Subject: New ear muffs for our site and apron range

Hello,

We supply hearing protection to builders, machine shops and airport ground crews, and need our own safety ear muffs: two cups on a sprung band worn over the head. Plan for 300,000 pairs a year. They should cost us no more than €4 a pair to make.

They must pass EN 352-1. On its reference head, 145 mm wide and 130 mm from crown to ear, that allows at most 14 N of band force and 4,500 Pa under the cushions. We also want at least 8 N there, or they won't seal. They must fit heads 125 to 155 mm wide and 115 to 140 mm from crown to ear. We'll sell them as SNR 24 dB or better.

People wear them all shift, so keep a pair under 220 g. A cup taller than 110 mm or wider than 95 mm fouls collars and glasses. The opening for the ear should be at least 55 × 40 mm.

Our users are rough. They pull the muffs open to 180 mm several times an hour. They set the height with gloves on, so that should take no more than 15 N, and the setting must stay put when the muffs come off. Some wear a hard hat and want the band behind the neck. Expect rain, sweat and −10 to 50 °C. The soft parts round the ear wear out first, and must be renewable on site without tools.

Our factory is a plastics works with a hand assembly line. Two limits matter: we can't mould walls thicker than 4 mm, and a moulded undercut deeper than 0.25 mm needs its own moving core.

Please send a design we can tool from.

Regards,
Purchasing, hearing protection

## Design

## Force, contact area and reach

The standard's two limits size the cushion: 14 N / 4,500 Pa = 3,110 mm² of contact. Head widths differ by 30 mm, so the band must already be well bent on the narrowest head. Heights differ by 25 mm, and an arch flattens as it opens, so the height travel must be longer than that. Opening to 180 mm many times a day makes strain the band's limit.

## Three choices that fix the layout

| Question | Option | Sized | Result |
|---|---|---|---|
| Spring | Steel strip with moulded ends | 15 × 1.1 mm matches the stiffness; 450 mm weighs 60 g | Holds its force longer, but adds ends and joints, which count against the €4 |
| | One acetal leaf, legs included | About 55 g | Chosen |
| Height | Friction grip | A band pulled wide drives a slider down with an estimated 6 N; at a friction of 0.2 that needs a 15 N clamp on both faces | Grip fades as plastic relaxes |
| | Notches and a spring tongue | 3 mm steps | Chosen |
| Cup joint | Fork with two pins | Rocks about one axis only | Needs a second pivot to turn the band behind the neck |
| | Solid ball, snapped in | 9 mm through an 8 mm lip stretches it 12.5% | Too much for ABS |
| | Split ball, locked afterwards | Halves close to pass the lip | Chosen |

## A band that arrives bent

The crown is 30 mm wide and 4 mm thick at its middle ridge, the works' limit. Draft thins it to 3.5 mm at the edges. The legs carry less moment, so they are 24 × 3.4 mm.

The band is moulded open, with a crown radius of 81 mm, then heat-set closed to 62 mm. The cushions then nearly touch off the head, and most of the force is there before the band reaches any head. The closing form also lets us trim the force without recutting the mould.

- Strain from 62 to 81 mm: 2 × (1/62 − 1/81) = 0.76%, or 21 MPa at 2,800 MPa.
- Moment: 2,800 × 130 mm⁴ × 0.0038 = 1,380 N mm. Over the 128 mm from crown to ball, that is some 11 N with the cushions 110 mm apart.

That sum is rough. A closer estimate is 9 N there and 10 N on the reference head, which opens the band further; both are still to be tested.

## Height that clicks and stays

Each leg has twelve notches at 3 mm pitch, which give 33 mm of travel. A ridge on the slider's tongue drops into them. The tongue stays bent 0.4 mm in every notch except one deeper one. Stored there, it isn't loaded and doesn't relax.

A lug on the tongue hooks the lower end of the leg's slot, and a stop on the leg meets the sleeve at the top. The lug has a ramp, so the slider is simply pushed on at assembly.

## A ball that can't come out

The 9 mm ball is split into two springy halves, which press 0.2 mm each into the 9.1 mm socket and hold the cup's angle. To escape through the 8 mm throat, each half must close by 0.55 mm. A peg on the socket cap stands in the split and leaves under 0.1 mm.

The cap also closes the hole through which the socket is cored, so the shell is airtight. It is welded, which saves screws and a gasket.

The boss ends 1.7 mm from the slider, which lets the cup rock 17° fore and aft. It turns all round.

## Sealing round the ear

The cushion is a ring 95 × 79 mm and 12 mm thick. Squeezed 3 mm, it touches the head over about 3,200 mm². Its air leaves through two 1 mm vents into the cup.

The cushion sticks to a hard plate, and peels off to be renewed. The plate snaps into the cup. Its lip is 0.15 mm tight all round, and its bead catches in a groove 0.25 mm deep, the most the works can strip. It is meant to be pulled off by hand to change the liner.

## The pad on the crown

Twelve foam-filled blocks spread the weight, with grooves between them so that the pad bends with the band. A film over the band makes the pad a sleeve, drawn on over one leg.

## Materials and processes

| Piece | Material | Process | What it asks of the shape |
|---|---|---|---|
| Headband | Acetal | Injection moulded, side cores, heat-set | Draft from a middle ridge |
| Slider | Acetal | Injection moulded, side cores and blade | Parting through the ball |
| Cup | ABS | Two-plate injection mould | Socket cored from inside, flat rim |
| Socket cap | ABS | Two-plate injection mould | Ridge to start the weld; same plastic as the cup |
| Seal plate | ABS | Two-plate injection mould | Bead low enough to strip |
| Pad cover | PVC film | Vacuum formed, ends routed | Sloping block sides |
| Pad backing, cushion skin | PVC film | Vacuum formed, cut level | Draft, flat weld flanges |
| Pad base, cushion backing | PVC film | Steel-rule die | Plain outline |
| Pad foam, cushion foam | PU foam | Foamed in a mould | Rounded edges |
| Liner | Open-cell PU foam | Steel-rule die | One thickness |

At this volume moulds are the usual choice; their share of the €4 isn't worked out yet. Bought in: granulate, foam chemicals, PVC film, foam sheet and acrylic tape.

## Order of assembly

1. Lay each cushion foam in its skin and weld on the backing.
2. Fill the pad cover, weld on base and backing, and draw the sleeve over one leg to the crown.
3. Snap each slider's ball into its cup, then weld in the cap from inside.
4. Press in the liner, snap in the plate and stick on the cushion.
5. Push each slider up its leg until the lug clicks into the slot.

## Check against the brief

| Target | Verdict |
|---|---|
| 8 to 14 N on the reference head | To be tested; estimate 10 N |
| 4,500 Pa | To be tested with the force; 10 N / 3,200 mm² = 3.1 kPa |
| Heads 125–155 × 115–140 mm | To be tested; estimated reach 114 to 149 mm on the narrowest, 106 to 144 mm on the widest |
| SNR 24 dB | To be tested |
| Rest of EN 352-1 | To be tested: drop, force after flexing and warm water, ignition |
| Under 220 g | Met: 180 g |
| Cup within 110 × 95 mm | Met: 100 × 84 mm |
| Ear opening 55 × 40 mm | Met: 62 × 44 mm at the film's edge |
| Opening to 180 mm | To be tested; estimated strain under 1.3%. Missed where a cup is pulled by its edge: the stud's neck can yield |
| Height set under 15 N, and stays put | To be tested; estimate 10 N a click, against 6 N driving it down |
| Band behind the neck | Cup turns all round: met. Force in that position: to be tested |
| Soft parts renewed without tools | Met for the cushion, which peels off; the plate's pull by hand is to be tested |
| Rain, sweat, −10 to 50 °C | To be tested |
| Walls 4 mm, undercuts 0.25 mm | Walls: met. The crown is 4 mm. Each leg's stop is 4.5 mm through for about 1 mm, but it is a rib only 2 mm wide on a 3.4 mm wall, so the largest ball that fits inside is 3.4 + 1² / 3.4 = 3.7 mm across. Undercuts: met. The rim's 0.25 mm groove strips; deeper ones, on band and slider, have side cores |
| 300,000 a year at €4 | Not costed: material, moulds, cycle times and hand work must be added up before release. The one-piece band and the lack of screws and metal serve it |

Weak spots, none of them settled:

- **Heat-set.** The force depends on it. Without it the band would give only about 3 N. Its springback must be tried before release; the fallback is a mould cut to the relaxed radii.
- **Relaxation.** Acetal at over 20 MPa loses some force over a shift. What is left of the 10 N must be worked out from its creep data, also at 50 °C; if that is under 8 N, the band must be set tighter or widened. The ball's grip also fades over months, so a cup may sag when off the head; if a trial shows it, the halves must be sprung wider.
- **Wide, low heads.** At 155 mm wide with the sliders at the top, I estimate 14.7 N, which is above 14 N and about 4.6 kPa. That setting fits a head 106 mm from crown to ear, lower than the brief's 115 mm; on the brief's heads I estimate 9 to 12 N. The force at 155 × 115 mm must be measured before release.
- **Levering.** A cup forced past its rocking stop can make the stud's neck yield, at an estimated 14 N on the cushion's edge. Opening to 180 mm can take more, as 155 mm already takes up to 14.7 N. The neck must be thickened, with a larger ball and socket to suit, until it bears that pull; the size has to be worked out, as the stiffer halves must still snap in, and the cup may rock less. The model that follows doesn't have this neck, and can't be released for tooling without it.
- **Pad corners.** Forming the pad arched means routing its four corners, which costs time.

design.py (build123d, millimetres) builds the pieces and their assembly, and ends with product, the parts list, where each made piece names the folder of its shop programs. Its other words: bodies: what moves as one, the first standing still; joins: how the copies of a body hold; flexible: thin and springy; order: each copy with the way it comes from, and how far; show: about six seconds of the product at work; stands: false if it is held, hung or bolted down; in_place: wound, tied or threaded where it sits; yearly: how many are made in a year; spec: the ratings, loads, sizes and flows of such a product.

FILE: design.py
"""Passive safety ear muffs: two cups on split ball studs that slide on a padded spring band."""
import math

from build123d import *


# Headband. Its centre line is a crown arc, a flank, a shoulder arc and a leg. Angles are slopes below the level; runs go down the tangent from an arc's end.
CROWN_Z, CROWN_R, CROWN_ANGLE, FLANK = 96.5, 81, 51, 28
SHOULDER, SHOULDER_R, SHOULDER_ANGLE = (80.7, -20.3), 37, 42
LEG_ANGLE, LEG, STUD_RUN = 97, 57, 24
CROWN_T, LEG_T, BAND_DRAFT = 4, 3.4, 1  # on the middle ridge, and each face's draft to the edge
BAND_W, CROWN_W, TAPER_RUN = 24, 30, 20  # wider under the pad, where it bends most
TIP_R, BAND_EDGE_R = 4, 0.8
SLOT_TOP, SLOT_BOTTOM, SLOT_W = 13, -30, 6  # from the stud
RISE, DROP = 3, 30  # a slider's travel: 109 to 145 mm from crown to ear on a head 145 wide
NOTCH_PITCH, NOTCH_DEPTH, NOTCH_W = 3, 0.9, 16
STOP_H, STOP_L, STOP_W = 1.2, 2.3, 12  # ends the slider's rise
# The band is drawn sprung open, under 9 N. It is heat-set on a form to smaller radii, at which the cushions nearly touch, and so presses 10 N on a
# head 145 wide and 130 from crown to ear, and 9 to 12 N on the other test heads (125 to 155 wide, 115 to 140 high)
FREE_CROWN_R, FREE_SHOULDER_R = 62, 32
CLOSE, SPREAD = 20, 40

# Slider: x toward the cup, z up the leg, origin on the leg's centre line.
SLEEVE_TOP, SLEEVE_BOTTOM, SLEEVE_WALL, SLEEVE_R, SLEEVE_DRAFT, PLAY = 8, -16, 2, 2.5, 0.6, 0.2
CHANNEL_X, SLEEVE_X = -0.15, -0.35  # the tongue holds the inner wall against the leg; its own wall is the thicker
LIP_H, LIP_W, LIP_RISE, LIP_OUT, LIP_EDGE = 7, 22, 1.2, 0.6, 1.5  # thumb lip
TONGUE_W, TONGUE_T, TONGUE_ROOT, TONGUE_TIP, SLIT = 13, 1.8, -12, 5, 1
DETENT_Z, DETENT_H, DETENT_R, PRELOAD = 3, 1.8, 0.4, 0.4  # every notch keeps the tongue bent by the preload, but for the deep one in which it is stored
LUG_W = 4.8
BALL_D, PINCH, NECK_ROOT_D, NECK_TAPER, NECK_R = 9, 0.25, 7.2, 11, 1  # each half of the ball is sprung open by the pinch: 20 N mm to swivel
SPLIT_ROOT, SPLIT_W, SPLIT_FLARE = 1.2, 2.4, 22
ROCK_GAP, BALL_DEPTH = 1.7, 5  # from the sleeve to the boss, which lets the cup rock 17 degrees, and on to the ball's centre
SLEEVE_FACE = SLEEVE_X + LEG_T / 2 + PLAY + SLEEVE_WALL
BALL_X = SLEEVE_FACE + ROCK_GAP + BALL_DEPTH

# Socket and its cap: z toward the slider, origin at the ball's centre.
SOCKET_D, SOCKET_WALL, SOCKET_DRAFT = BALL_D + 0.1, 1.6, 0.1
THROAT_D, THROAT_Z, MOUTH_D = 8, 2.7, 10.8  # the lip that keeps the ball in
CAP_T, SEAT_D, SEAT_Z, PEG_D, PEG_ROOT_D, PEG_Z = 1.6, 9.4, -2.8, 1.8, 2.2, 1
DIRECTOR_H = 0.4  # energy director: a 90 degree ridge round the cap's flange, which melts as the weld closes

# Cup: y up, z from the rim to the back.
CUP_H = 100
CUP_W, CUP_WALL = 84, 2
CUP_GUIDES = [  # control rows of the shell: top y, top z, bottom y, bottom z, half width
    (CUP_H / 2, 0, -CUP_H / 2, 0, CUP_W / 2),
    (49.5, 7, -49, 13, 41.5),
    (49.5, 23, -51.5, 23.5, 39),
    (49.5, 13, -42, 47.5, 41),
    (22, 30.5, -17.5, 38.5, 13),
    (5.5, 34.5, -1.5, 36, 3),
]
BOSS_D, BOSS_Y, BOSS_END, BOSS_BLEND, BOSS_R = 13, 2.2, 39, 1, 0.5
RIM_WALL, RIM_H, RIM_GROOVE = 1.9, 5, 0.25
CUP_LEAN, CUP_TOE = 5.5, 6
BALL_Z = BOSS_END - BALL_DEPTH

# Seal plate, liner and cushion
PLATE_EDGE, PLATE_R = 3.5, 1
PLATE_WALL, LIP_T, ROOT_R = 1.8, 1.3, 0.6
LIP_FIT, BEAD = 0.15, 0.2  # the lip is drawn so far into the rim, and seals all round; its bead catches 0.35 behind the rim's land
EAR_H, EAR_W, EAR_CLEAR = 62, 44, 2.5  # ear opening; the plate's edge stands back behind the cushion
LINER_Y, LINER_Z, LINER_TILT, LINER_T, LINER_H, LINER_W = 1.6, 24.5, 10, 10, 83, 67  # the middle of its back
CUSHION_H, CUSHION_T, CUSHION_R = 95, 12, 5
CUSHION_W = CUP_W - CUP_H + CUSHION_H
CUSHION_DRAFT = 2  # the wall doesn't neck in at the plate
FILM, SEAM_W = 0.3, 1.5
VENT_D, VENT_HOLE_D, VENT_PITCH = 1, 3, 80  # the cushion breathes into the cup, through its backing and the plate

BASE_T = 0.5
SEAM_R = CROWN_R - CROWN_T / 2 - BASE_T
PAD_W, PAD_FACE_W, TAB_W = 40, 32, 34
PAD_T, PAD_SLOPE, END_BLOCK_T = 9.2, 22, (9, 7.7)
BLOCKS, BLOCK_R = 10, 3.5  # on the crown arc; one longer block follows on each flank
GROOVE_W, GROOVE_DEPTH, GROOVE_R = 4, 2.2, 1.6
END_BLOCK_RUN, BACKING_RUN, TAB_RUN = 22, 22, 32
TAB_T, TAB_R = 3.5, 14
PRICK_D, PRICK_RUN, PRICK_DEPTH = 1.2, 10, 3.5  # a needle's mark in each side of both end blocks


def tan(angle):
    return math.tan(math.radians(angle))


def on_arc(centre, radius, angle, run=0):
    """The point at a slope of an arc, and then a run down its tangent."""
    return Vector(centre) + Vector(run, radius).rotate(Axis.Z, -angle)


def on_flank(radius, run):
    return on_arc((0, 0), radius, CROWN_ANGLE, run)


def oval(height, width, grow=0):
    return Ellipse(width / 2 + grow, height / 2 + grow)


def oval_loft(height, width, *levels):
    """A drafted oval through levels of (z, grow)."""
    with BuildPart() as solid:
        for z, grow in levels:
            with BuildSketch(Plane.XY.offset(z)):
                oval(height, width, grow)
        loft(ruled=True)
    return solid.part


STUD = on_arc(SHOULDER, SHOULDER_R, LEG_ANGLE, STUD_RUN)
LEFT_LEG = Pos(-STUD.X, 0, STUD.Y) * Rot(0, 90 - LEG_ANGLE, 0)  # the slider's axes on the band
HALF_TURN = Rot(0, 0, 180)
BOSS_AXIS, BOSS_PLANE = Axis((0, BOSS_Y, 0), (0, 0, 1)), Plane.YZ.shift_origin((0, BOSS_Y, BALL_Z))
FLANK_PLANE = Plane.XY.rotated((0, CROWN_ANGLE, 0)).offset(SEAM_R)  # x down the flank, z out of the pad
BACKING_LINE = [(x, BASE_T + y) for x, y in ((0, CROWN_T), (CROWN_W / 2, CROWN_T - CROWN_W / 2 * tan(BAND_DRAFT)), (PAD_W / 2 - 1, 0), (PAD_W / 2 + SEAM_W, 0))]
PAD_CORNER, PAD_TIP = on_flank(SEAM_R, TAB_RUN - TAB_R), on_flank(SEAM_R, TAB_RUN + SEAM_W)


def band_side(thin):
    """Side outline of the band, thinner by so much on each face."""
    with BuildSketch() as side:
        with BuildLine():
            tips = []
            for way in (1, -1):
                crown, shoulder = CROWN_R + way * (CROWN_T / 2 - thin), SHOULDER_R + way * (LEG_T / 2 - thin)
                arch = CenterArc((0, 0), crown, 90, -CROWN_ANGLE)
                flank = Line(arch @ 1, on_flank(crown, FLANK))
                bend = CenterArc(SHOULDER, shoulder, 90 - SHOULDER_ANGLE, SHOULDER_ANGLE - LEG_ANGLE)
                Spline(flank @ 1, bend @ 0, tangents=(flank % 1, bend % 0))
                leg = Line(bend @ 1, on_arc(SHOULDER, shoulder, LEG_ANGLE, LEG - thin))
                tips.append(leg @ 1)
            Line(*tips)
            mirror(about=Plane.YZ)
        make_face()
    return side.face()


def band_front():
    """The band's width, seen from the side of the head."""
    top, wide, narrow, foot = CROWN_R + CROWN_T, on_flank(CROWN_R, 0).Y, on_flank(CROWN_R, TAPER_RUN).Y, -CROWN_Z
    with BuildSketch(Plane.YZ) as front:
        with BuildLine():
            Polyline((0, top), (CROWN_W / 2, top), (CROWN_W / 2, wide))
            Spline((CROWN_W / 2, wide), (BAND_W / 2, narrow), tangents=((0, -1), (0, -1)))
            Polyline((BAND_W / 2, narrow), (BAND_W / 2, foot), (0, foot))
            mirror(about=Plane.YZ)
        make_face()
    return front.sketch


def leg_cuts():
    """Slot and notches of one leg, in the slider's axes."""
    face = -LEG_T / 2
    with BuildPart() as cuts:
        for x, draft in ((-LEG_T, 0.1), (LEG_T, -0.1)):  # the slot runs level, as its side core draws, so its lower end hooks the lug
            with BuildSketch(Plane.YZ.offset(x)):
                with Locations((0, (SLOT_TOP + SLOT_BOTTOM) / 2 + (face - x) * tan(LEG_ANGLE - 90))):
                    RectangleRounded(SLOT_W + draft, SLOT_TOP - SLOT_BOTTOM + draft, 0.6)
        loft()
        with BuildSketch(Plane.XZ):
            with Locations(*[(face, DETENT_Z + z) for z in range(-DROP, RISE + 1, NOTCH_PITCH)]):
                RegularPolygon(NOTCH_DEPTH, 4)
            with Locations((face, DETENT_Z)):
                RegularPolygon(NOTCH_DEPTH + PRELOAD, 4)
        extrude(amount=NOTCH_W / 2, both=True)
    return cuts.part


def leg_stop():
    with BuildPart() as stop:
        with BuildSketch(Plane.XZ.shift_origin((-LEG_T / 2, 0, SLEEVE_TOP + RISE))):
            Polygon((0.5, -0.1), (0.5, STOP_L), (-STOP_H, 1), (-STOP_H, 0.15), align=None)
        extrude(amount=STOP_W / 2, both=True)
    return stop.part


def make_headband():
    """Leaf spring with a slot, a row of notches and a stop in each leg."""
    half = CROWN_W / 2 + 1
    with BuildPart() as band:
        loft([Plane.XZ.offset(y) * band_side(abs(y) * tan(BAND_DRAFT)) for y in (-half, 0, half)], ruled=True)
        extrude(band_front(), amount=2 * CROWN_R, both=True, mode=Mode.INTERSECT)
        fillet([e for e in band.edges() if e.length < LEG_T and abs(e.center().Y) > BAND_W / 2 - 0.1 and e.center().Z < 0], TIP_R)
        fillet([e for e in band.edges() if e.length > 2 * CROWN_T and abs(e.center().Y) > BAND_W / 2 - 0.1], BAND_EDGE_R)
        with Locations(LEFT_LEG, HALF_TURN * LEFT_LEG):
            add(leg_stop())
            add(leg_cuts(), mode=Mode.SUBTRACT)
    return band.part


def sleeve_prism(x, waist, grow, draft, radius):
    """The leg's six-sided section, grown all round and drafted both ways from a waist."""
    with BuildPart() as prism:
        for z in (SLEEVE_BOTTOM, waist, SLEEVE_TOP):
            out = grow + abs(z - waist) * tan(draft)
            ridge, edge, half = LEG_T / 2 + out, LEG_T / 2 - BAND_W / 2 * tan(BAND_DRAFT) + out, BAND_W / 2 + out
            with BuildSketch(Plane((x, 0, z))):
                Polygon((ridge, 0), (edge, half), (-edge, half), (-ridge, 0), (-edge, -half), (edge, -half), align=None)
                fillet([v for v in vertices() if abs(v.Y) > 1], radius)
        loft(ruled=True)
    return prism.part


def sleeve_channel():
    return sleeve_prism(CHANNEL_X, DETENT_Z, PLAY, SLEEVE_DRAFT, 0.7)


def stud_split():
    """The gap between the stud's halves. Its waist rides on the cap's peg, and it flares both ways, where the peg swings."""
    root, front = SLEEVE_FACE + 0.05 - BALL_X, PEG_Z + PEG_D / 3
    line = [(x, SPLIT_W / 2 + abs(x) * tan(SPLIT_FLARE)) for x in (BALL_D / 2, 0, -front)] + [(-front - 1.4, SPLIT_ROOT / 2), (root, SPLIT_ROOT / 2)]
    with BuildPart() as gap:
        for y in (BALL_D / 2 + 1, -BALL_D / 2 - 1):
            with BuildSketch(Plane.XZ.shift_origin((BALL_X, 0, 0)).offset(y)):
                Polygon((root, 0), (BALL_D / 2, 0), *((x, z + y * tan(SLEEVE_DRAFT)) for x, z in line), align=None)
                mirror(about=Plane.XZ)
                fillet(vertices().group_by(Axis.X)[0], SPLIT_ROOT / 3)
        loft()
    return gap.part


def split_stud():
    """Neck and ball in two springy halves, each narrowed so that it passes the socket's throat when they are pinched."""
    reach, foot = BALL_X - SLEEVE_FACE, NECK_ROOT_D / 2 + 1
    with BuildPart() as stud:
        with Locations((BALL_X, 0, PINCH)):
            Sphere(BALL_D / 2, rotation=(0, 90, 0))
        with Locations((BALL_X, 0, (BALL_D - THROAT_D) / 2 + PINCH + 0.1)):
            Cylinder(THROAT_D / 2 - 0.05, 2 * BALL_D, rotation=(0, 90, 0), mode=Mode.INTERSECT)
        split(bisect_by=Plane.XY.offset(SPLIT_ROOT / 2))
        mirror(about=Plane.XY)
        with BuildSketch(Plane.XY.shift_origin((SLEEVE_FACE - 0.15, 0, 0))):
            Polygon((-1, 0), (reach, 0), (reach, NECK_ROOT_D / 2 - reach * tan(NECK_TAPER)), (0, NECK_ROOT_D / 2), (0, foot), (-1, foot), align=None)
            fillet(vertices().sort_by_distance((0, NECK_ROOT_D / 2))[0], NECK_R)
        revolve(axis=Axis.X)
        add(stud_split(), mode=Mode.SUBTRACT)
        fillet([e for e in stud.edges() if abs(e.center().X - BALL_X + reach / 2) < 0.5 and abs(e.center().Z) > SPLIT_W / 2], NECK_R)
    return stud.part


def make_slider():
    """Sleeve with a spring tongue in its outer wall and a split ball stud on its inner one."""
    inner, outer = CHANNEL_X - LEG_T / 2 - PLAY, 2 * SLEEVE_X - SLEEVE_FACE
    with BuildPart() as slider:
        add(sleeve_prism(SLEEVE_X, 0, PLAY + SLEEVE_WALL, -SLEEVE_DRAFT, SLEEVE_R))
        # thumb lip
        with BuildSketch(Plane.XZ.shift_origin((outer, 0, SLEEVE_TOP + LIP_RISE))):
            with BuildLine():
                lip = Polyline((-LIP_OUT, -LIP_EDGE), (-LIP_OUT, 0), (LIP_OUT, 0), (LIP_OUT, -LIP_H))
                RadiusArc(lip @ 1, lip @ 0, -3 * LIP_H)
            make_face()
        extrude(amount=LIP_W / 2, both=True)
        fillet(slider.edges().filter_by(Axis.X).group_by(Axis.Z)[-1], LIP_RISE - 0.1)
        add(split_stud())
        add(sleeve_channel(), mode=Mode.SUBTRACT)
        # tongue: freed by a slit with round ends, thinned from outside
        with BuildSketch(Plane.YZ.shift_origin((0, 0, TONGUE_ROOT))):
            Rectangle(TONGUE_W + 2 * SLIT, TONGUE_TIP - TONGUE_ROOT + SLIT, align=(Align.CENTER, Align.MIN))
            Rectangle(TONGUE_W, TONGUE_TIP - TONGUE_ROOT, align=(Align.CENTER, Align.MIN), mode=Mode.SUBTRACT)
            fillet(vertices(), SLIT / 2 - 0.1)
        extrude(amount=outer - LIP_OUT, mode=Mode.SUBTRACT)
        with BuildSketch(Plane.XZ.shift_origin((inner - TONGUE_T, 0, TONGUE_ROOT))):
            length = TONGUE_TIP - TONGUE_ROOT + SLIT / 2
            Polygon((-SLEEVE_WALL, 0), (-SLEEVE_WALL / 2, 0), (0, SLEEVE_WALL), (0, length), (-SLEEVE_WALL, length), align=None)
        extrude(amount=(TONGUE_W + SLIT) / 2, both=True, mode=Mode.SUBTRACT)
        # blunt detent ridge for the notches: 10 N to click it on
        apex = Plane.XZ.shift_origin((NOTCH_DEPTH + PRELOAD - LEG_T / 2, 0, DETENT_Z))
        with BuildSketch(apex):
            Polygon((0, 0), (-DETENT_H, DETENT_H), (-DETENT_H, -DETENT_H), align=None)
            fillet(vertices().sort_by(Axis.X)[-1], DETENT_R)
        extrude(amount=TONGUE_W / 2 - SLIT / 2, both=True)
        # stop lug for the slot; its ramp snaps it over the leg's tip at assembly
        with BuildSketch(apex):
            heel = SLOT_BOTTOM + DROP - DETENT_Z
            Polygon((0, 0), (-DETENT_H, DETENT_H), (-DETENT_H, heel), (0, heel), align=None)
        extrude(amount=LUG_W / 2, both=True)
    return slider.part


def make_socket_cap():
    """Shuts the socket airtight from inside the cup and seats the ball; its peg stands in the split, so that the ball can't close and pull out"""
    radius = SOCKET_D / 2
    with BuildPart() as cap:
        with BuildSketch(Plane.XZ.shift_origin((0, 0, -radius))):
            flange = (0, -CAP_T), (radius + SOCKET_WALL - SOCKET_DRAFT, -CAP_T), (radius + SOCKET_WALL, 0)
            Polygon(*flange, (radius + SOCKET_DRAFT, 0), (radius + SOCKET_DRAFT / 2, radius + SEAT_Z), (0, radius + SEAT_Z), align=None)
            with Locations((radius + (SOCKET_DRAFT + SOCKET_WALL) / 2, 0)):
                RegularPolygon(DIRECTOR_H, 4)
        revolve()
        Sphere(SEAT_D / 2, mode=Mode.SUBTRACT)
        with Locations((0, 0, PEG_Z)):
            Cone(PEG_ROOT_D / 2, PEG_D / 2, PEG_Z + radius + CAP_T / 2, align=(Align.CENTER, Align.CENTER, Align.MAX))
            Sphere(PEG_D / 2, arc_size1=0, align=(Align.CENTER, Align.CENTER, Align.MIN))
    return cap.part


def cup_row(t):
    """Top, bottom and side of the shell at t, from 0 on the rim to 1 under the boss."""
    n = len(CUP_GUIDES) - 1
    weights = [math.comb(n, i) * t**i * (1 - t) ** (n - i) for i in range(n + 1)]
    top_y, top_z, low_y, low_z, half = (sum(w * v for w, v in zip(weights, column)) for column in zip(*CUP_GUIDES))
    return Vector(0, top_y, top_z), Vector(0, low_y, low_z), Vector(half, 0, (top_z + low_z) / 2)


def cup_dome(inset=0, rows=14):
    """Ovals lofted between the guides, so far inside the outer face."""
    across = Vector(1, 0, 0), Vector(-1, 0, 0), Vector(0, -1, 0)
    with BuildPart() as dome:
        for t in (k / rows for k in range(rows + 1)):
            top, low, side = (p + a.cross(q - p).normalized() * inset for p, q, a in zip(cup_row(t), cup_row(t + 0.001), across))
            with BuildSketch(Plane((top + low) / 2, x_dir=top - low, z_dir=across[0].cross(top - low))):
                Ellipse((top - low).length / 2, side.X)
        loft()
    return dome.part


def cup_body():
    """The outside of the cup: dome, boss and the flared mouth of the socket."""
    with BuildPart() as body:
        add(cup_dome())
        with Locations((0, BOSS_Y, BOSS_END)):
            Cone(BOSS_D / 2 + 0.2, BOSS_D / 2, BALL_D, align=(Align.CENTER, Align.CENTER, Align.MAX))
        fillet(body.edges(Select.NEW), BOSS_BLEND)
        fillet(body.faces().filter_by(Plane.XY).sort_by(Axis.Z)[-1].edges(), BOSS_R)
        with BuildSketch(BOSS_PLANE):
            Polygon((0, THROAT_Z), (THROAT_D / 2, THROAT_Z), (MOUTH_D / 2, BALL_DEPTH), (0, BALL_DEPTH), align=None)
        revolve(axis=BOSS_AXIS, mode=Mode.SUBTRACT)
    return body.part


def rim_levels(bead, fit, height):
    """Lead-in, land and groove inside the cup's rim, or the plate's lip and bead that fill them."""
    return [(z, out + fit - RIM_WALL) for z, out in ((0, bead), (0.6, 0), (1.8, 0), (2.1, bead), (3, bead), (height, -0.1 - 2 * fit))]


def cup_room():
    """The hollow of the cup, with the rim's groove and the socket, which is cored from inside up to its lip."""
    radius, outer = SOCKET_D / 2, SOCKET_D / 2 + SOCKET_WALL
    with BuildPart() as room:
        add(cup_dome(CUP_WALL))
        add(oval_loft(CUP_H, CUP_W, (-0.5, RIM_GROOVE - RIM_WALL), *rim_levels(RIM_GROOVE, 0, RIM_H)))
        with BuildSketch(BOSS_PLANE):
            Polygon((0, -radius), (outer, -radius), (outer + 2 * SOCKET_DRAFT, BALL_DEPTH), (0, BALL_DEPTH), align=None)
        revolve(axis=BOSS_AXIS, mode=Mode.SUBTRACT)
        fillet([e for e in room.edges(Select.NEW) if e.geom_type == GeomType.BSPLINE], BOSS_BLEND)
        with BuildSketch(BOSS_PLANE):
            with BuildLine():
                seat = CenterArc((0, 0), radius, 0, math.degrees(math.acos(THROAT_D / SOCKET_D)))
                Polyline(seat @ 1, (THROAT_D / 2, THROAT_Z), (0, THROAT_Z), (0, -radius), (radius + SOCKET_DRAFT, -radius), seat @ 0)
            make_face()
        revolve(axis=BOSS_AXIS)
    return room.part


def make_cup():
    with BuildPart() as cup:
        add(cup_body())
        add(cup_room(), mode=Mode.SUBTRACT)
    return cup.part


def plate_blank():
    with BuildPart() as blank:
        add(oval_loft(CUP_H, CUP_W, (-PLATE_EDGE, -0.1), (0, 0)))
        fillet(blank.faces().sort_by(Axis.Z)[0].edges(), PLATE_R)
    return blank.part


def make_seal_plate():
    """Ring that carries the cushion and snaps into the cup; z = 0 on the face that meets the cup's rim."""
    floor, lip, tip = PLATE_WALL - PLATE_EDGE, -RIM_WALL, RIM_H - 0.2
    with BuildPart() as plate:
        add(plate_blank())
        add(oval_loft(CUP_H, CUP_W, *rim_levels(BEAD, LIP_FIT, tip)))
        add(oval_loft(CUP_H, CUP_W, (floor, lip - LIP_T - 0.1), (tip, lip - LIP_T)), mode=Mode.SUBTRACT)
        add(oval_loft(EAR_H, EAR_W, (-PLATE_EDGE, EAR_CLEAR), (floor, EAR_CLEAR + 0.1)), mode=Mode.SUBTRACT)
        fillet(plate.edges().filter_by_position(Axis.Z, floor - 0.01, floor + 0.01), ROOT_R)
        with GridLocations(0, VENT_PITCH, 1, 2):
            Cylinder(VENT_D / 2, 2 * PLATE_EDGE, mode=Mode.SUBTRACT)
    return plate.part


def make_liner():
    """Open-cell foam, a little oversize for the back of the cup; it leaves the ear 30 mm from the cushion's face."""
    with BuildPart() as liner:
        with BuildSketch():
            oval(LINER_H, LINER_W)
        extrude(amount=LINER_T)
    return liner.part


def cushion_ring(inset):
    top, draft = CUSHION_T - inset, CUSHION_T * tan(CUSHION_DRAFT)
    with BuildPart() as ring:
        add(oval_loft(CUSHION_H, CUSHION_W, (0, -inset), (top, -inset - draft)))
        add(oval_loft(EAR_H, EAR_W, (0, SEAM_W + inset), (top, SEAM_W + inset + draft)), mode=Mode.SUBTRACT)
        fillet(ring.faces().sort_by(Axis.Z)[-1].edges(), CUSHION_R - inset)
    return ring.part

def make_cushion_foam():
    """Soft polyurethane, 3 kPa at a quarter's squeeze: the band presses it in by 20 to 30%"""
    return cushion_ring(FILM)


def cushion_outline():
    with BuildSketch() as outline:
        oval(CUSHION_H, CUSHION_W, SEAM_W)
        Ellipse(EAR_W / 2, EAR_H / 2, mode=Mode.SUBTRACT)
    return outline.sketch

def make_cushion_backing():
    with BuildPart() as backing:
        extrude(cushion_outline(), FILM)
        with GridLocations(0, VENT_PITCH, 1, 2):
            Hole(VENT_HOLE_D / 2)
    return backing.part


def make_cushion_skin():
    """Film over the foam, with a weld flange inside and out."""
    with BuildPart() as skin:
        add(cushion_ring(0))
        extrude(cushion_outline(), FILM)
        add(cushion_ring(FILM), mode=Mode.SUBTRACT)
    return skin.part


def along_arch(points, run):
    """A half section (x across the band, y = 0 on the seam), mirrored and swept over the crown and a run down both flanks."""
    with BuildSketch(Plane.YZ.shift_origin((0, 0, SEAM_R))) as section:
        Polygon(*points, align=None)
        mirror(about=Plane.YZ)
    face = section.sketch.face()
    with BuildPart() as strip:
        extrude(face.rotate(Axis.Y, CROWN_ANGLE), run, dir=FLANK_PLANE.x_dir)
        mirror(about=Plane.YZ)
        revolve(face.rotate(Axis.Y, -CROWN_ANGLE), Axis.Y, 2 * CROWN_ANGLE)
    return strip.part


def arch_layer(low, high, half=PAD_W, run=TAB_RUN + 10):
    """A square-ended layer between two heights above the seam; larger than the pad, unless sized."""
    return along_arch([(0, low), (half, low), (half, high), (0, high)], run)


def pad_section(angle, run, thickness, inset):
    """Across the pad at a place on the arch, where it is so thick; it stands 1 past the seam."""
    half = PAD_FACE_W / 2 - inset
    wide = half + (thickness + 1) * tan(PAD_SLOPE)
    with BuildSketch(Plane.YZ.shift_origin((0, 0, SEAM_R)).offset(run)) as section:
        Polygon((wide, 1), (-wide, 1), (-half, inset - thickness), (half, inset - thickness), align=None)
        fillet(vertices().group_by(Axis.Y)[0], BLOCK_R - inset)
    return section.sketch.face().rotate(Axis.Y, angle)


def pad_blocks(inset):
    """Twelve blocks and two tabs, so far inside the cover's face."""
    pitch, degrees_a_mm = 2 * CROWN_ANGLE / BLOCKS, math.degrees(1 / (SEAM_R - PAD_T))
    stations = []  # angle, run, thickness
    for angle in (k * pitch for k in range(BLOCKS // 2 + 1)):
        # a groove opens wider with the slope, so that the cover comes off its tool
        wall = max(GROOVE_W / 2, GROOVE_DEPTH * tan(angle + 5))
        stations += [(angle - GROOVE_W / 2 * degrees_a_mm, 0, PAD_T), (angle, 0, PAD_T - GROOVE_DEPTH), (angle + wall * degrees_a_mm, 0, PAD_T)]
    end = END_BLOCK_RUN - inset
    stations = stations[1:-1] + [(CROWN_ANGLE, run, thickness) for run, thickness in zip((wall, end - GROOVE_W, end), (*END_BLOCK_T, TAB_T - 1))]
    sections = [pad_section(*station, inset) for station in stations]
    with BuildPart() as blocks:
        loft(sections, ruled=True)
        brinks = [e.center() for face, station in zip(sections, stations) if station[2] > PAD_T - GROOVE_DEPTH for e in face.edges().filter_by(GeomType.CIRCLE)]
        fillet([blocks.edges().sort_by_distance(point)[0] for point in brinks], GROOVE_R - inset)
        with BuildSketch(FLANK_PLANE.offset(1)):
            with Locations((TAB_RUN - inset, 0)):
                RectangleRounded(2 * TAB_R + 3, TAB_W - 2 * inset, TAB_R - inset, align=(Align.MAX, Align.CENTER))
        tab = extrude(amount=inset - 1 - TAB_T, taper=PAD_SLOPE, mode=Mode.PRIVATE).solid()
        add(tab.fillet(GROOVE_R - inset, tab.faces().sort_by(Axis((0, 0, 0), FLANK_PLANE.z_dir))[0].edges()))
        side = PAD_FACE_W / 2 + (END_BLOCK_T[0] - PRICK_DEPTH) * tan(PAD_SLOPE) + PRICK_D / 4
        with Locations(FLANK_PLANE.offset(-PRICK_DEPTH)):
            with Locations((PRICK_RUN, side), (PRICK_RUN, -side)):
                Sphere(PRICK_D / 2 + inset, mode=Mode.SUBTRACT)
        mirror(about=Plane.YZ)
    return blocks.part


def make_pad_cover():
    with BuildPart() as cover:
        add(arch_layer(-FILM, 0))
        with BuildSketch():  # the flange is trimmed from above, to the outline of the base
            with GridLocations(2 * PAD_CORNER.X, PAD_W - 2 * TAB_R, 2, 2):
                Ellipse(PAD_TIP.X - PAD_CORNER.X, TAB_R + SEAM_W)
            Rectangle(2 * PAD_CORNER.X, PAD_W + 2 * SEAM_W)
            Rectangle(2 * PAD_TIP.X, PAD_W - 2 * TAB_R)
        extrude(amount=CROWN_R, mode=Mode.INTERSECT)
        add(pad_blocks(0) - arch_layer(-FILM / 2, CROWN_T))
        add(pad_blocks(FILM), mode=Mode.SUBTRACT)
    return cover.part


def make_pad_foam():
    with BuildPart() as foam:
        add(pad_blocks(FILM))
        add(arch_layer(0, CROWN_T), mode=Mode.SUBTRACT)
    return foam.part


def make_pad_base():
    """Flat film that shuts the foam in and lies under the band"""
    with BuildPart() as base:
        add(arch_layer(0, BASE_T, PAD_W / 2 + SEAM_W, TAB_RUN + SEAM_W))
        fillet(base.edges().group_by(SortBy.LENGTH)[0].group_by(Axis.Z)[0], TAB_R + SEAM_W)
    return base.part


def make_pad_backing():
    """Film over the band: with the base, it makes the pad a sleeve."""
    with BuildPart() as backing:
        add(along_arch(BACKING_LINE + [(x, y + FILM) for x, y in reversed(BACKING_LINE)], FLANK))
        split(bisect_by=Plane.XY.offset(on_flank(SEAM_R + CROWN_T, BACKING_RUN).Y))
    return backing.part


# Places of the left and right copies
ARCH = Pos(0, 0, CROWN_Z)
SLIDERS = [ARCH * LEFT_LEG, ARCH * HALF_TURN * LEFT_LEG]
BALLS = [(place * Pos(BALL_X, 0, 0)).position for place in SLIDERS]
CUP_ON_BALL = Rot(0, -CUP_LEAN, 0) * Rot(90, -90, 0) * Pos(0, -BOSS_Y, -BALL_Z)
CUPS = [Pos(ball) * Rot(0, 0, turn) * CUP_ON_BALL for ball, turn in zip(BALLS, (CUP_TOE, 180 - CUP_TOE))]
CUSHIONS = [place * Pos(0, 0, -PLATE_EDGE) * Rot(0, 180, 0) for place in CUPS]
LINER_IN_CUP = Pos(0, LINER_Y, LINER_Z) * Rot(-LINER_TILT, 0, 0) * Pos(0, 0, -LINER_T)

if __name__ == "__main__":
    slider, cap, cup, liner, plate = make_slider(), make_socket_cap(), make_cup(), make_liner(), make_seal_plate()
    backing, foam, skin = make_cushion_backing(), make_cushion_foam(), make_cushion_skin()
    assembly = Compound(children=[
        ARCH * make_headband(),  # Headband-1
        ARCH * make_pad_cover(),  # Pad cover-1
        ARCH * make_pad_foam(),  # Pad foam-1
        ARCH * make_pad_base(),  # Pad base-1
        ARCH * make_pad_backing(),  # Pad backing-1
        *[place * slider for place in SLIDERS],  # Slider
        *[place * Pos(0, BOSS_Y, BALL_Z) * cap for place in CUPS],  # Socket cap
        *[place * cup for place in CUPS],  # Cup
        *[place * LINER_IN_CUP * liner for place in CUPS],  # Liner
        *[place * plate for place in CUPS],  # Seal plate
        *[place * backing for place in CUSHIONS],  # Cushion backing
        *[place * Pos(0, 0, FILM) * foam for place in CUSHIONS],  # Cushion foam
        *[place * Pos(0, 0, FILM) * skin for place in CUSHIONS],  # Cushion skin
    ])


def one_side(side, n, way):
    """How one ear's pieces are joined, move and go together; way is -1 on the left."""
    leg, out, root = Plane(SLIDERS[n - 1]), Plane(CUPS[n - 1]).z_dir, on_flank(CROWN_R, TAB_RUN + 4)
    slider, cap, cup, liner, plate, backing, foam, skin = (f"{name}-{n}" for name in ("Slider", "Socket cap", "Cup", "Liner", "Seal plate", "Cushion backing", "Cushion foam", "Cushion skin"))
    arm, tongue, height = f"{side} arm", f"{side} tongue", f"{side} height"
    near, far = sorted((way * root.X, way * 2 * root.X))
    half = (TONGUE_W + SLIT) / 2
    return {
        "bodies": {f"{side} slider": [slider], f"{side} cup": [cup, cap, liner, plate, backing, foam, skin]},
        # the cap is welded ultrasonically, the films by high frequency; cushion and liner are self-adhesive, and peel off to be renewed
        "joins": [[plate, cup, "snap"], [cap, cup, "weld"], [liner, cup, "glue"], [skin, backing, "weld"], [backing, plate, "glue"], [slider, cup, "snap"]],
        "limbs": [
            {"name": arm, "of": "Headband-1", "box": [[near, -BAND_W, -CROWN_Z], [far, BAND_W, CROWN_R]], "at": [way * root.X, 0, CROWN_Z + root.Y], "axis": [0, -way, 0], "range": [-CLOSE, SPREAD]},
            # the tongue's range is that of a click; once, at assembly, its lug snaps over the leg's tip at 6 degrees
            {"name": tongue, "of": slider, "box": [[-LEG_T - SLEEVE_WALL, -half, TONGUE_ROOT], [0, half, TONGUE_TIP + SLIT / 2]],
             "at": leg.from_local_coords((CHANNEL_X - LEG_T / 2 - PLAY - TONGUE_T / 2, 0, TONGUE_ROOT)), "axis": -leg.y_dir, "range": [0, 4.5]},
        ],
        "joints": [
            {"name": height, "type": "slide", "on": arm, "moves": f"{side} slider", "at": leg.origin, "axis": leg.z_dir, "range": [-DROP, RISE], "holds_by": [tongue, arm]},
            # the cup rocks until its boss or its back meets the slider, and turns all round with no stop at 180
            {"name": f"{side} swivel", "type": "ball", "on": f"{side} slider", "moves": f"{side} cup", "at": BALLS[n - 1], "axis": leg.x_dir,
             "range": {"tilt": [-23, 11], "lean": sorted((6 * way, -15 * way)), "turn": [-180, 180]}, "holds_by": [cup, slider]},
        ],
        "stops": [{"joint": height, "at": -DROP, "between": [tongue, arm]}, {"joint": height, "at": RISE, "between": [slider, arm]}],
        "followers": [{"joint": tongue, "between": [tongue, arm], "toward": -1}],
        "order": [
            {"group": f"{side} cushion", "steps": [{"put": [skin]}, {"put": [foam], "from": out, "travel": 20}, {"put": [backing], "from": out, "travel": 20}]},
            {"group": f"{side} muff", "steps": [{"put": [cup]}, {"put": [slider], "from": out, "travel": 20}, {"put": [cap], "from": -out, "travel": 45}, {"put": [liner], "from": -out, "travel": 40},
                                               {"put": [plate], "from": -out, "travel": 20}, {"put": [f"@{side} cushion"], "from": -out, "travel": 20}]},
            {"put": [f"@{side} muff"], "from": -leg.z_dir, "travel": 100},
        ],
    }


def pose(height=0, spread=0, square=0, lean=0, turn=0):
    """Both sides alike."""
    return {f"{side} {joint}": value for side, way in (("left", 1), ("right", -1))
            for joint, value in (("height", height), ("arm", spread), ("swivel.tilt", -square), ("swivel.lean", way * lean), ("swivel.turn", way * turn))}


LEFT, RIGHT = one_side("left", 1, -1), one_side("right", 2, 1)
BLACK, VINYL, FOAM = "#1a1a1c plastic", "#26272a plastic", "#3a3a3a foam"

product = {
    "name": "Safety ear muffs",
    "yearly": 300000,
    "pieces": {
        "Headband": {"folder": "headband", "material": "acetal (POM)", "finish": BLACK},
        "Pad cover": {"folder": "pad_cover", "material": "PVC", "finish": "#35363a plastic", "flexible": True},
        "Pad foam": {"folder": "pad_foam", "material": "foam", "finish": FOAM},
        "Pad base": {"folder": "pad_base", "material": "PVC", "finish": VINYL, "flexible": True},
        "Pad backing": {"folder": "pad_backing", "material": "PVC", "finish": VINYL, "flexible": True},
        "Slider": {"folder": "slider", "material": "acetal (POM)", "finish": BLACK},
        "Socket cap": {"folder": "socket_cap", "material": "ABS", "finish": BLACK},
        "Cup": {"folder": "cup", "material": "ABS", "finish": "#dc3226 plastic"},
        "Liner": {"folder": "liner", "material": "foam", "finish": FOAM},
        "Seal plate": {"folder": "seal_plate", "material": "ABS", "finish": BLACK},
        "Cushion backing": {"folder": "cushion_backing", "material": "PVC", "finish": VINYL, "flexible": True},
        "Cushion foam": {"folder": "cushion_foam", "material": "foam", "finish": FOAM},
        "Cushion skin": {"folder": "cushion_skin", "material": "PVC", "finish": VINYL, "flexible": True},
    },
    "bodies": {"band": ["Headband-1", "Pad cover-1", "Pad foam-1", "Pad base-1", "Pad backing-1"], **LEFT["bodies"], **RIGHT["bodies"]},
    "joins": [["Pad base-1", "Pad cover-1", "weld"], ["Pad backing-1", "Pad base-1", "weld"], *LEFT["joins"], *RIGHT["joins"]],
    **{key: LEFT[key] + RIGHT[key] for key in ("limbs", "joints", "stops", "followers")},
    "order": [
        {"put": ["Headband-1"]},
        {"group": "pad", "steps": [{"put": ["Pad cover-1"]}, *({"put": [name], "from": [0, 0, 1], "travel": 60} for name in ("Pad foam-1", "Pad base-1", "Pad backing-1"))]},
        {"put": ["@pad"], "in_place": "threaded"},  # the finished sleeve is drawn over one leg, and comes off the same way
        *LEFT["order"], *RIGHT["order"],
    ],
    "show": [
        {"move": pose(square=CUP_TOE, spread=-CLOSE), "seconds": 1},
        {"move": pose(square=CUP_TOE), "seconds": 0.8},
        {"move": pose(height=-24, square=CUP_TOE), "seconds": 1.1},
        {"move": pose(height=-24, square=CUP_TOE, spread=12, lean=6.5), "seconds": 1.1},
        {"move": pose(height=-12, square=CUP_TOE, turn=90), "seconds": 1.2},
        {"move": pose(), "seconds": 1},
    ],
    "stands": False,  # worn on the head
    "spec": {"size": [240, 84, 180], "grams": 180, "loads": [{"on": f"Seal plate-{n}", "newtons": 11.5, "way": [way, 0, 0]} for n, way in ((1, -1), (2, 1))]},  # the head's push
}
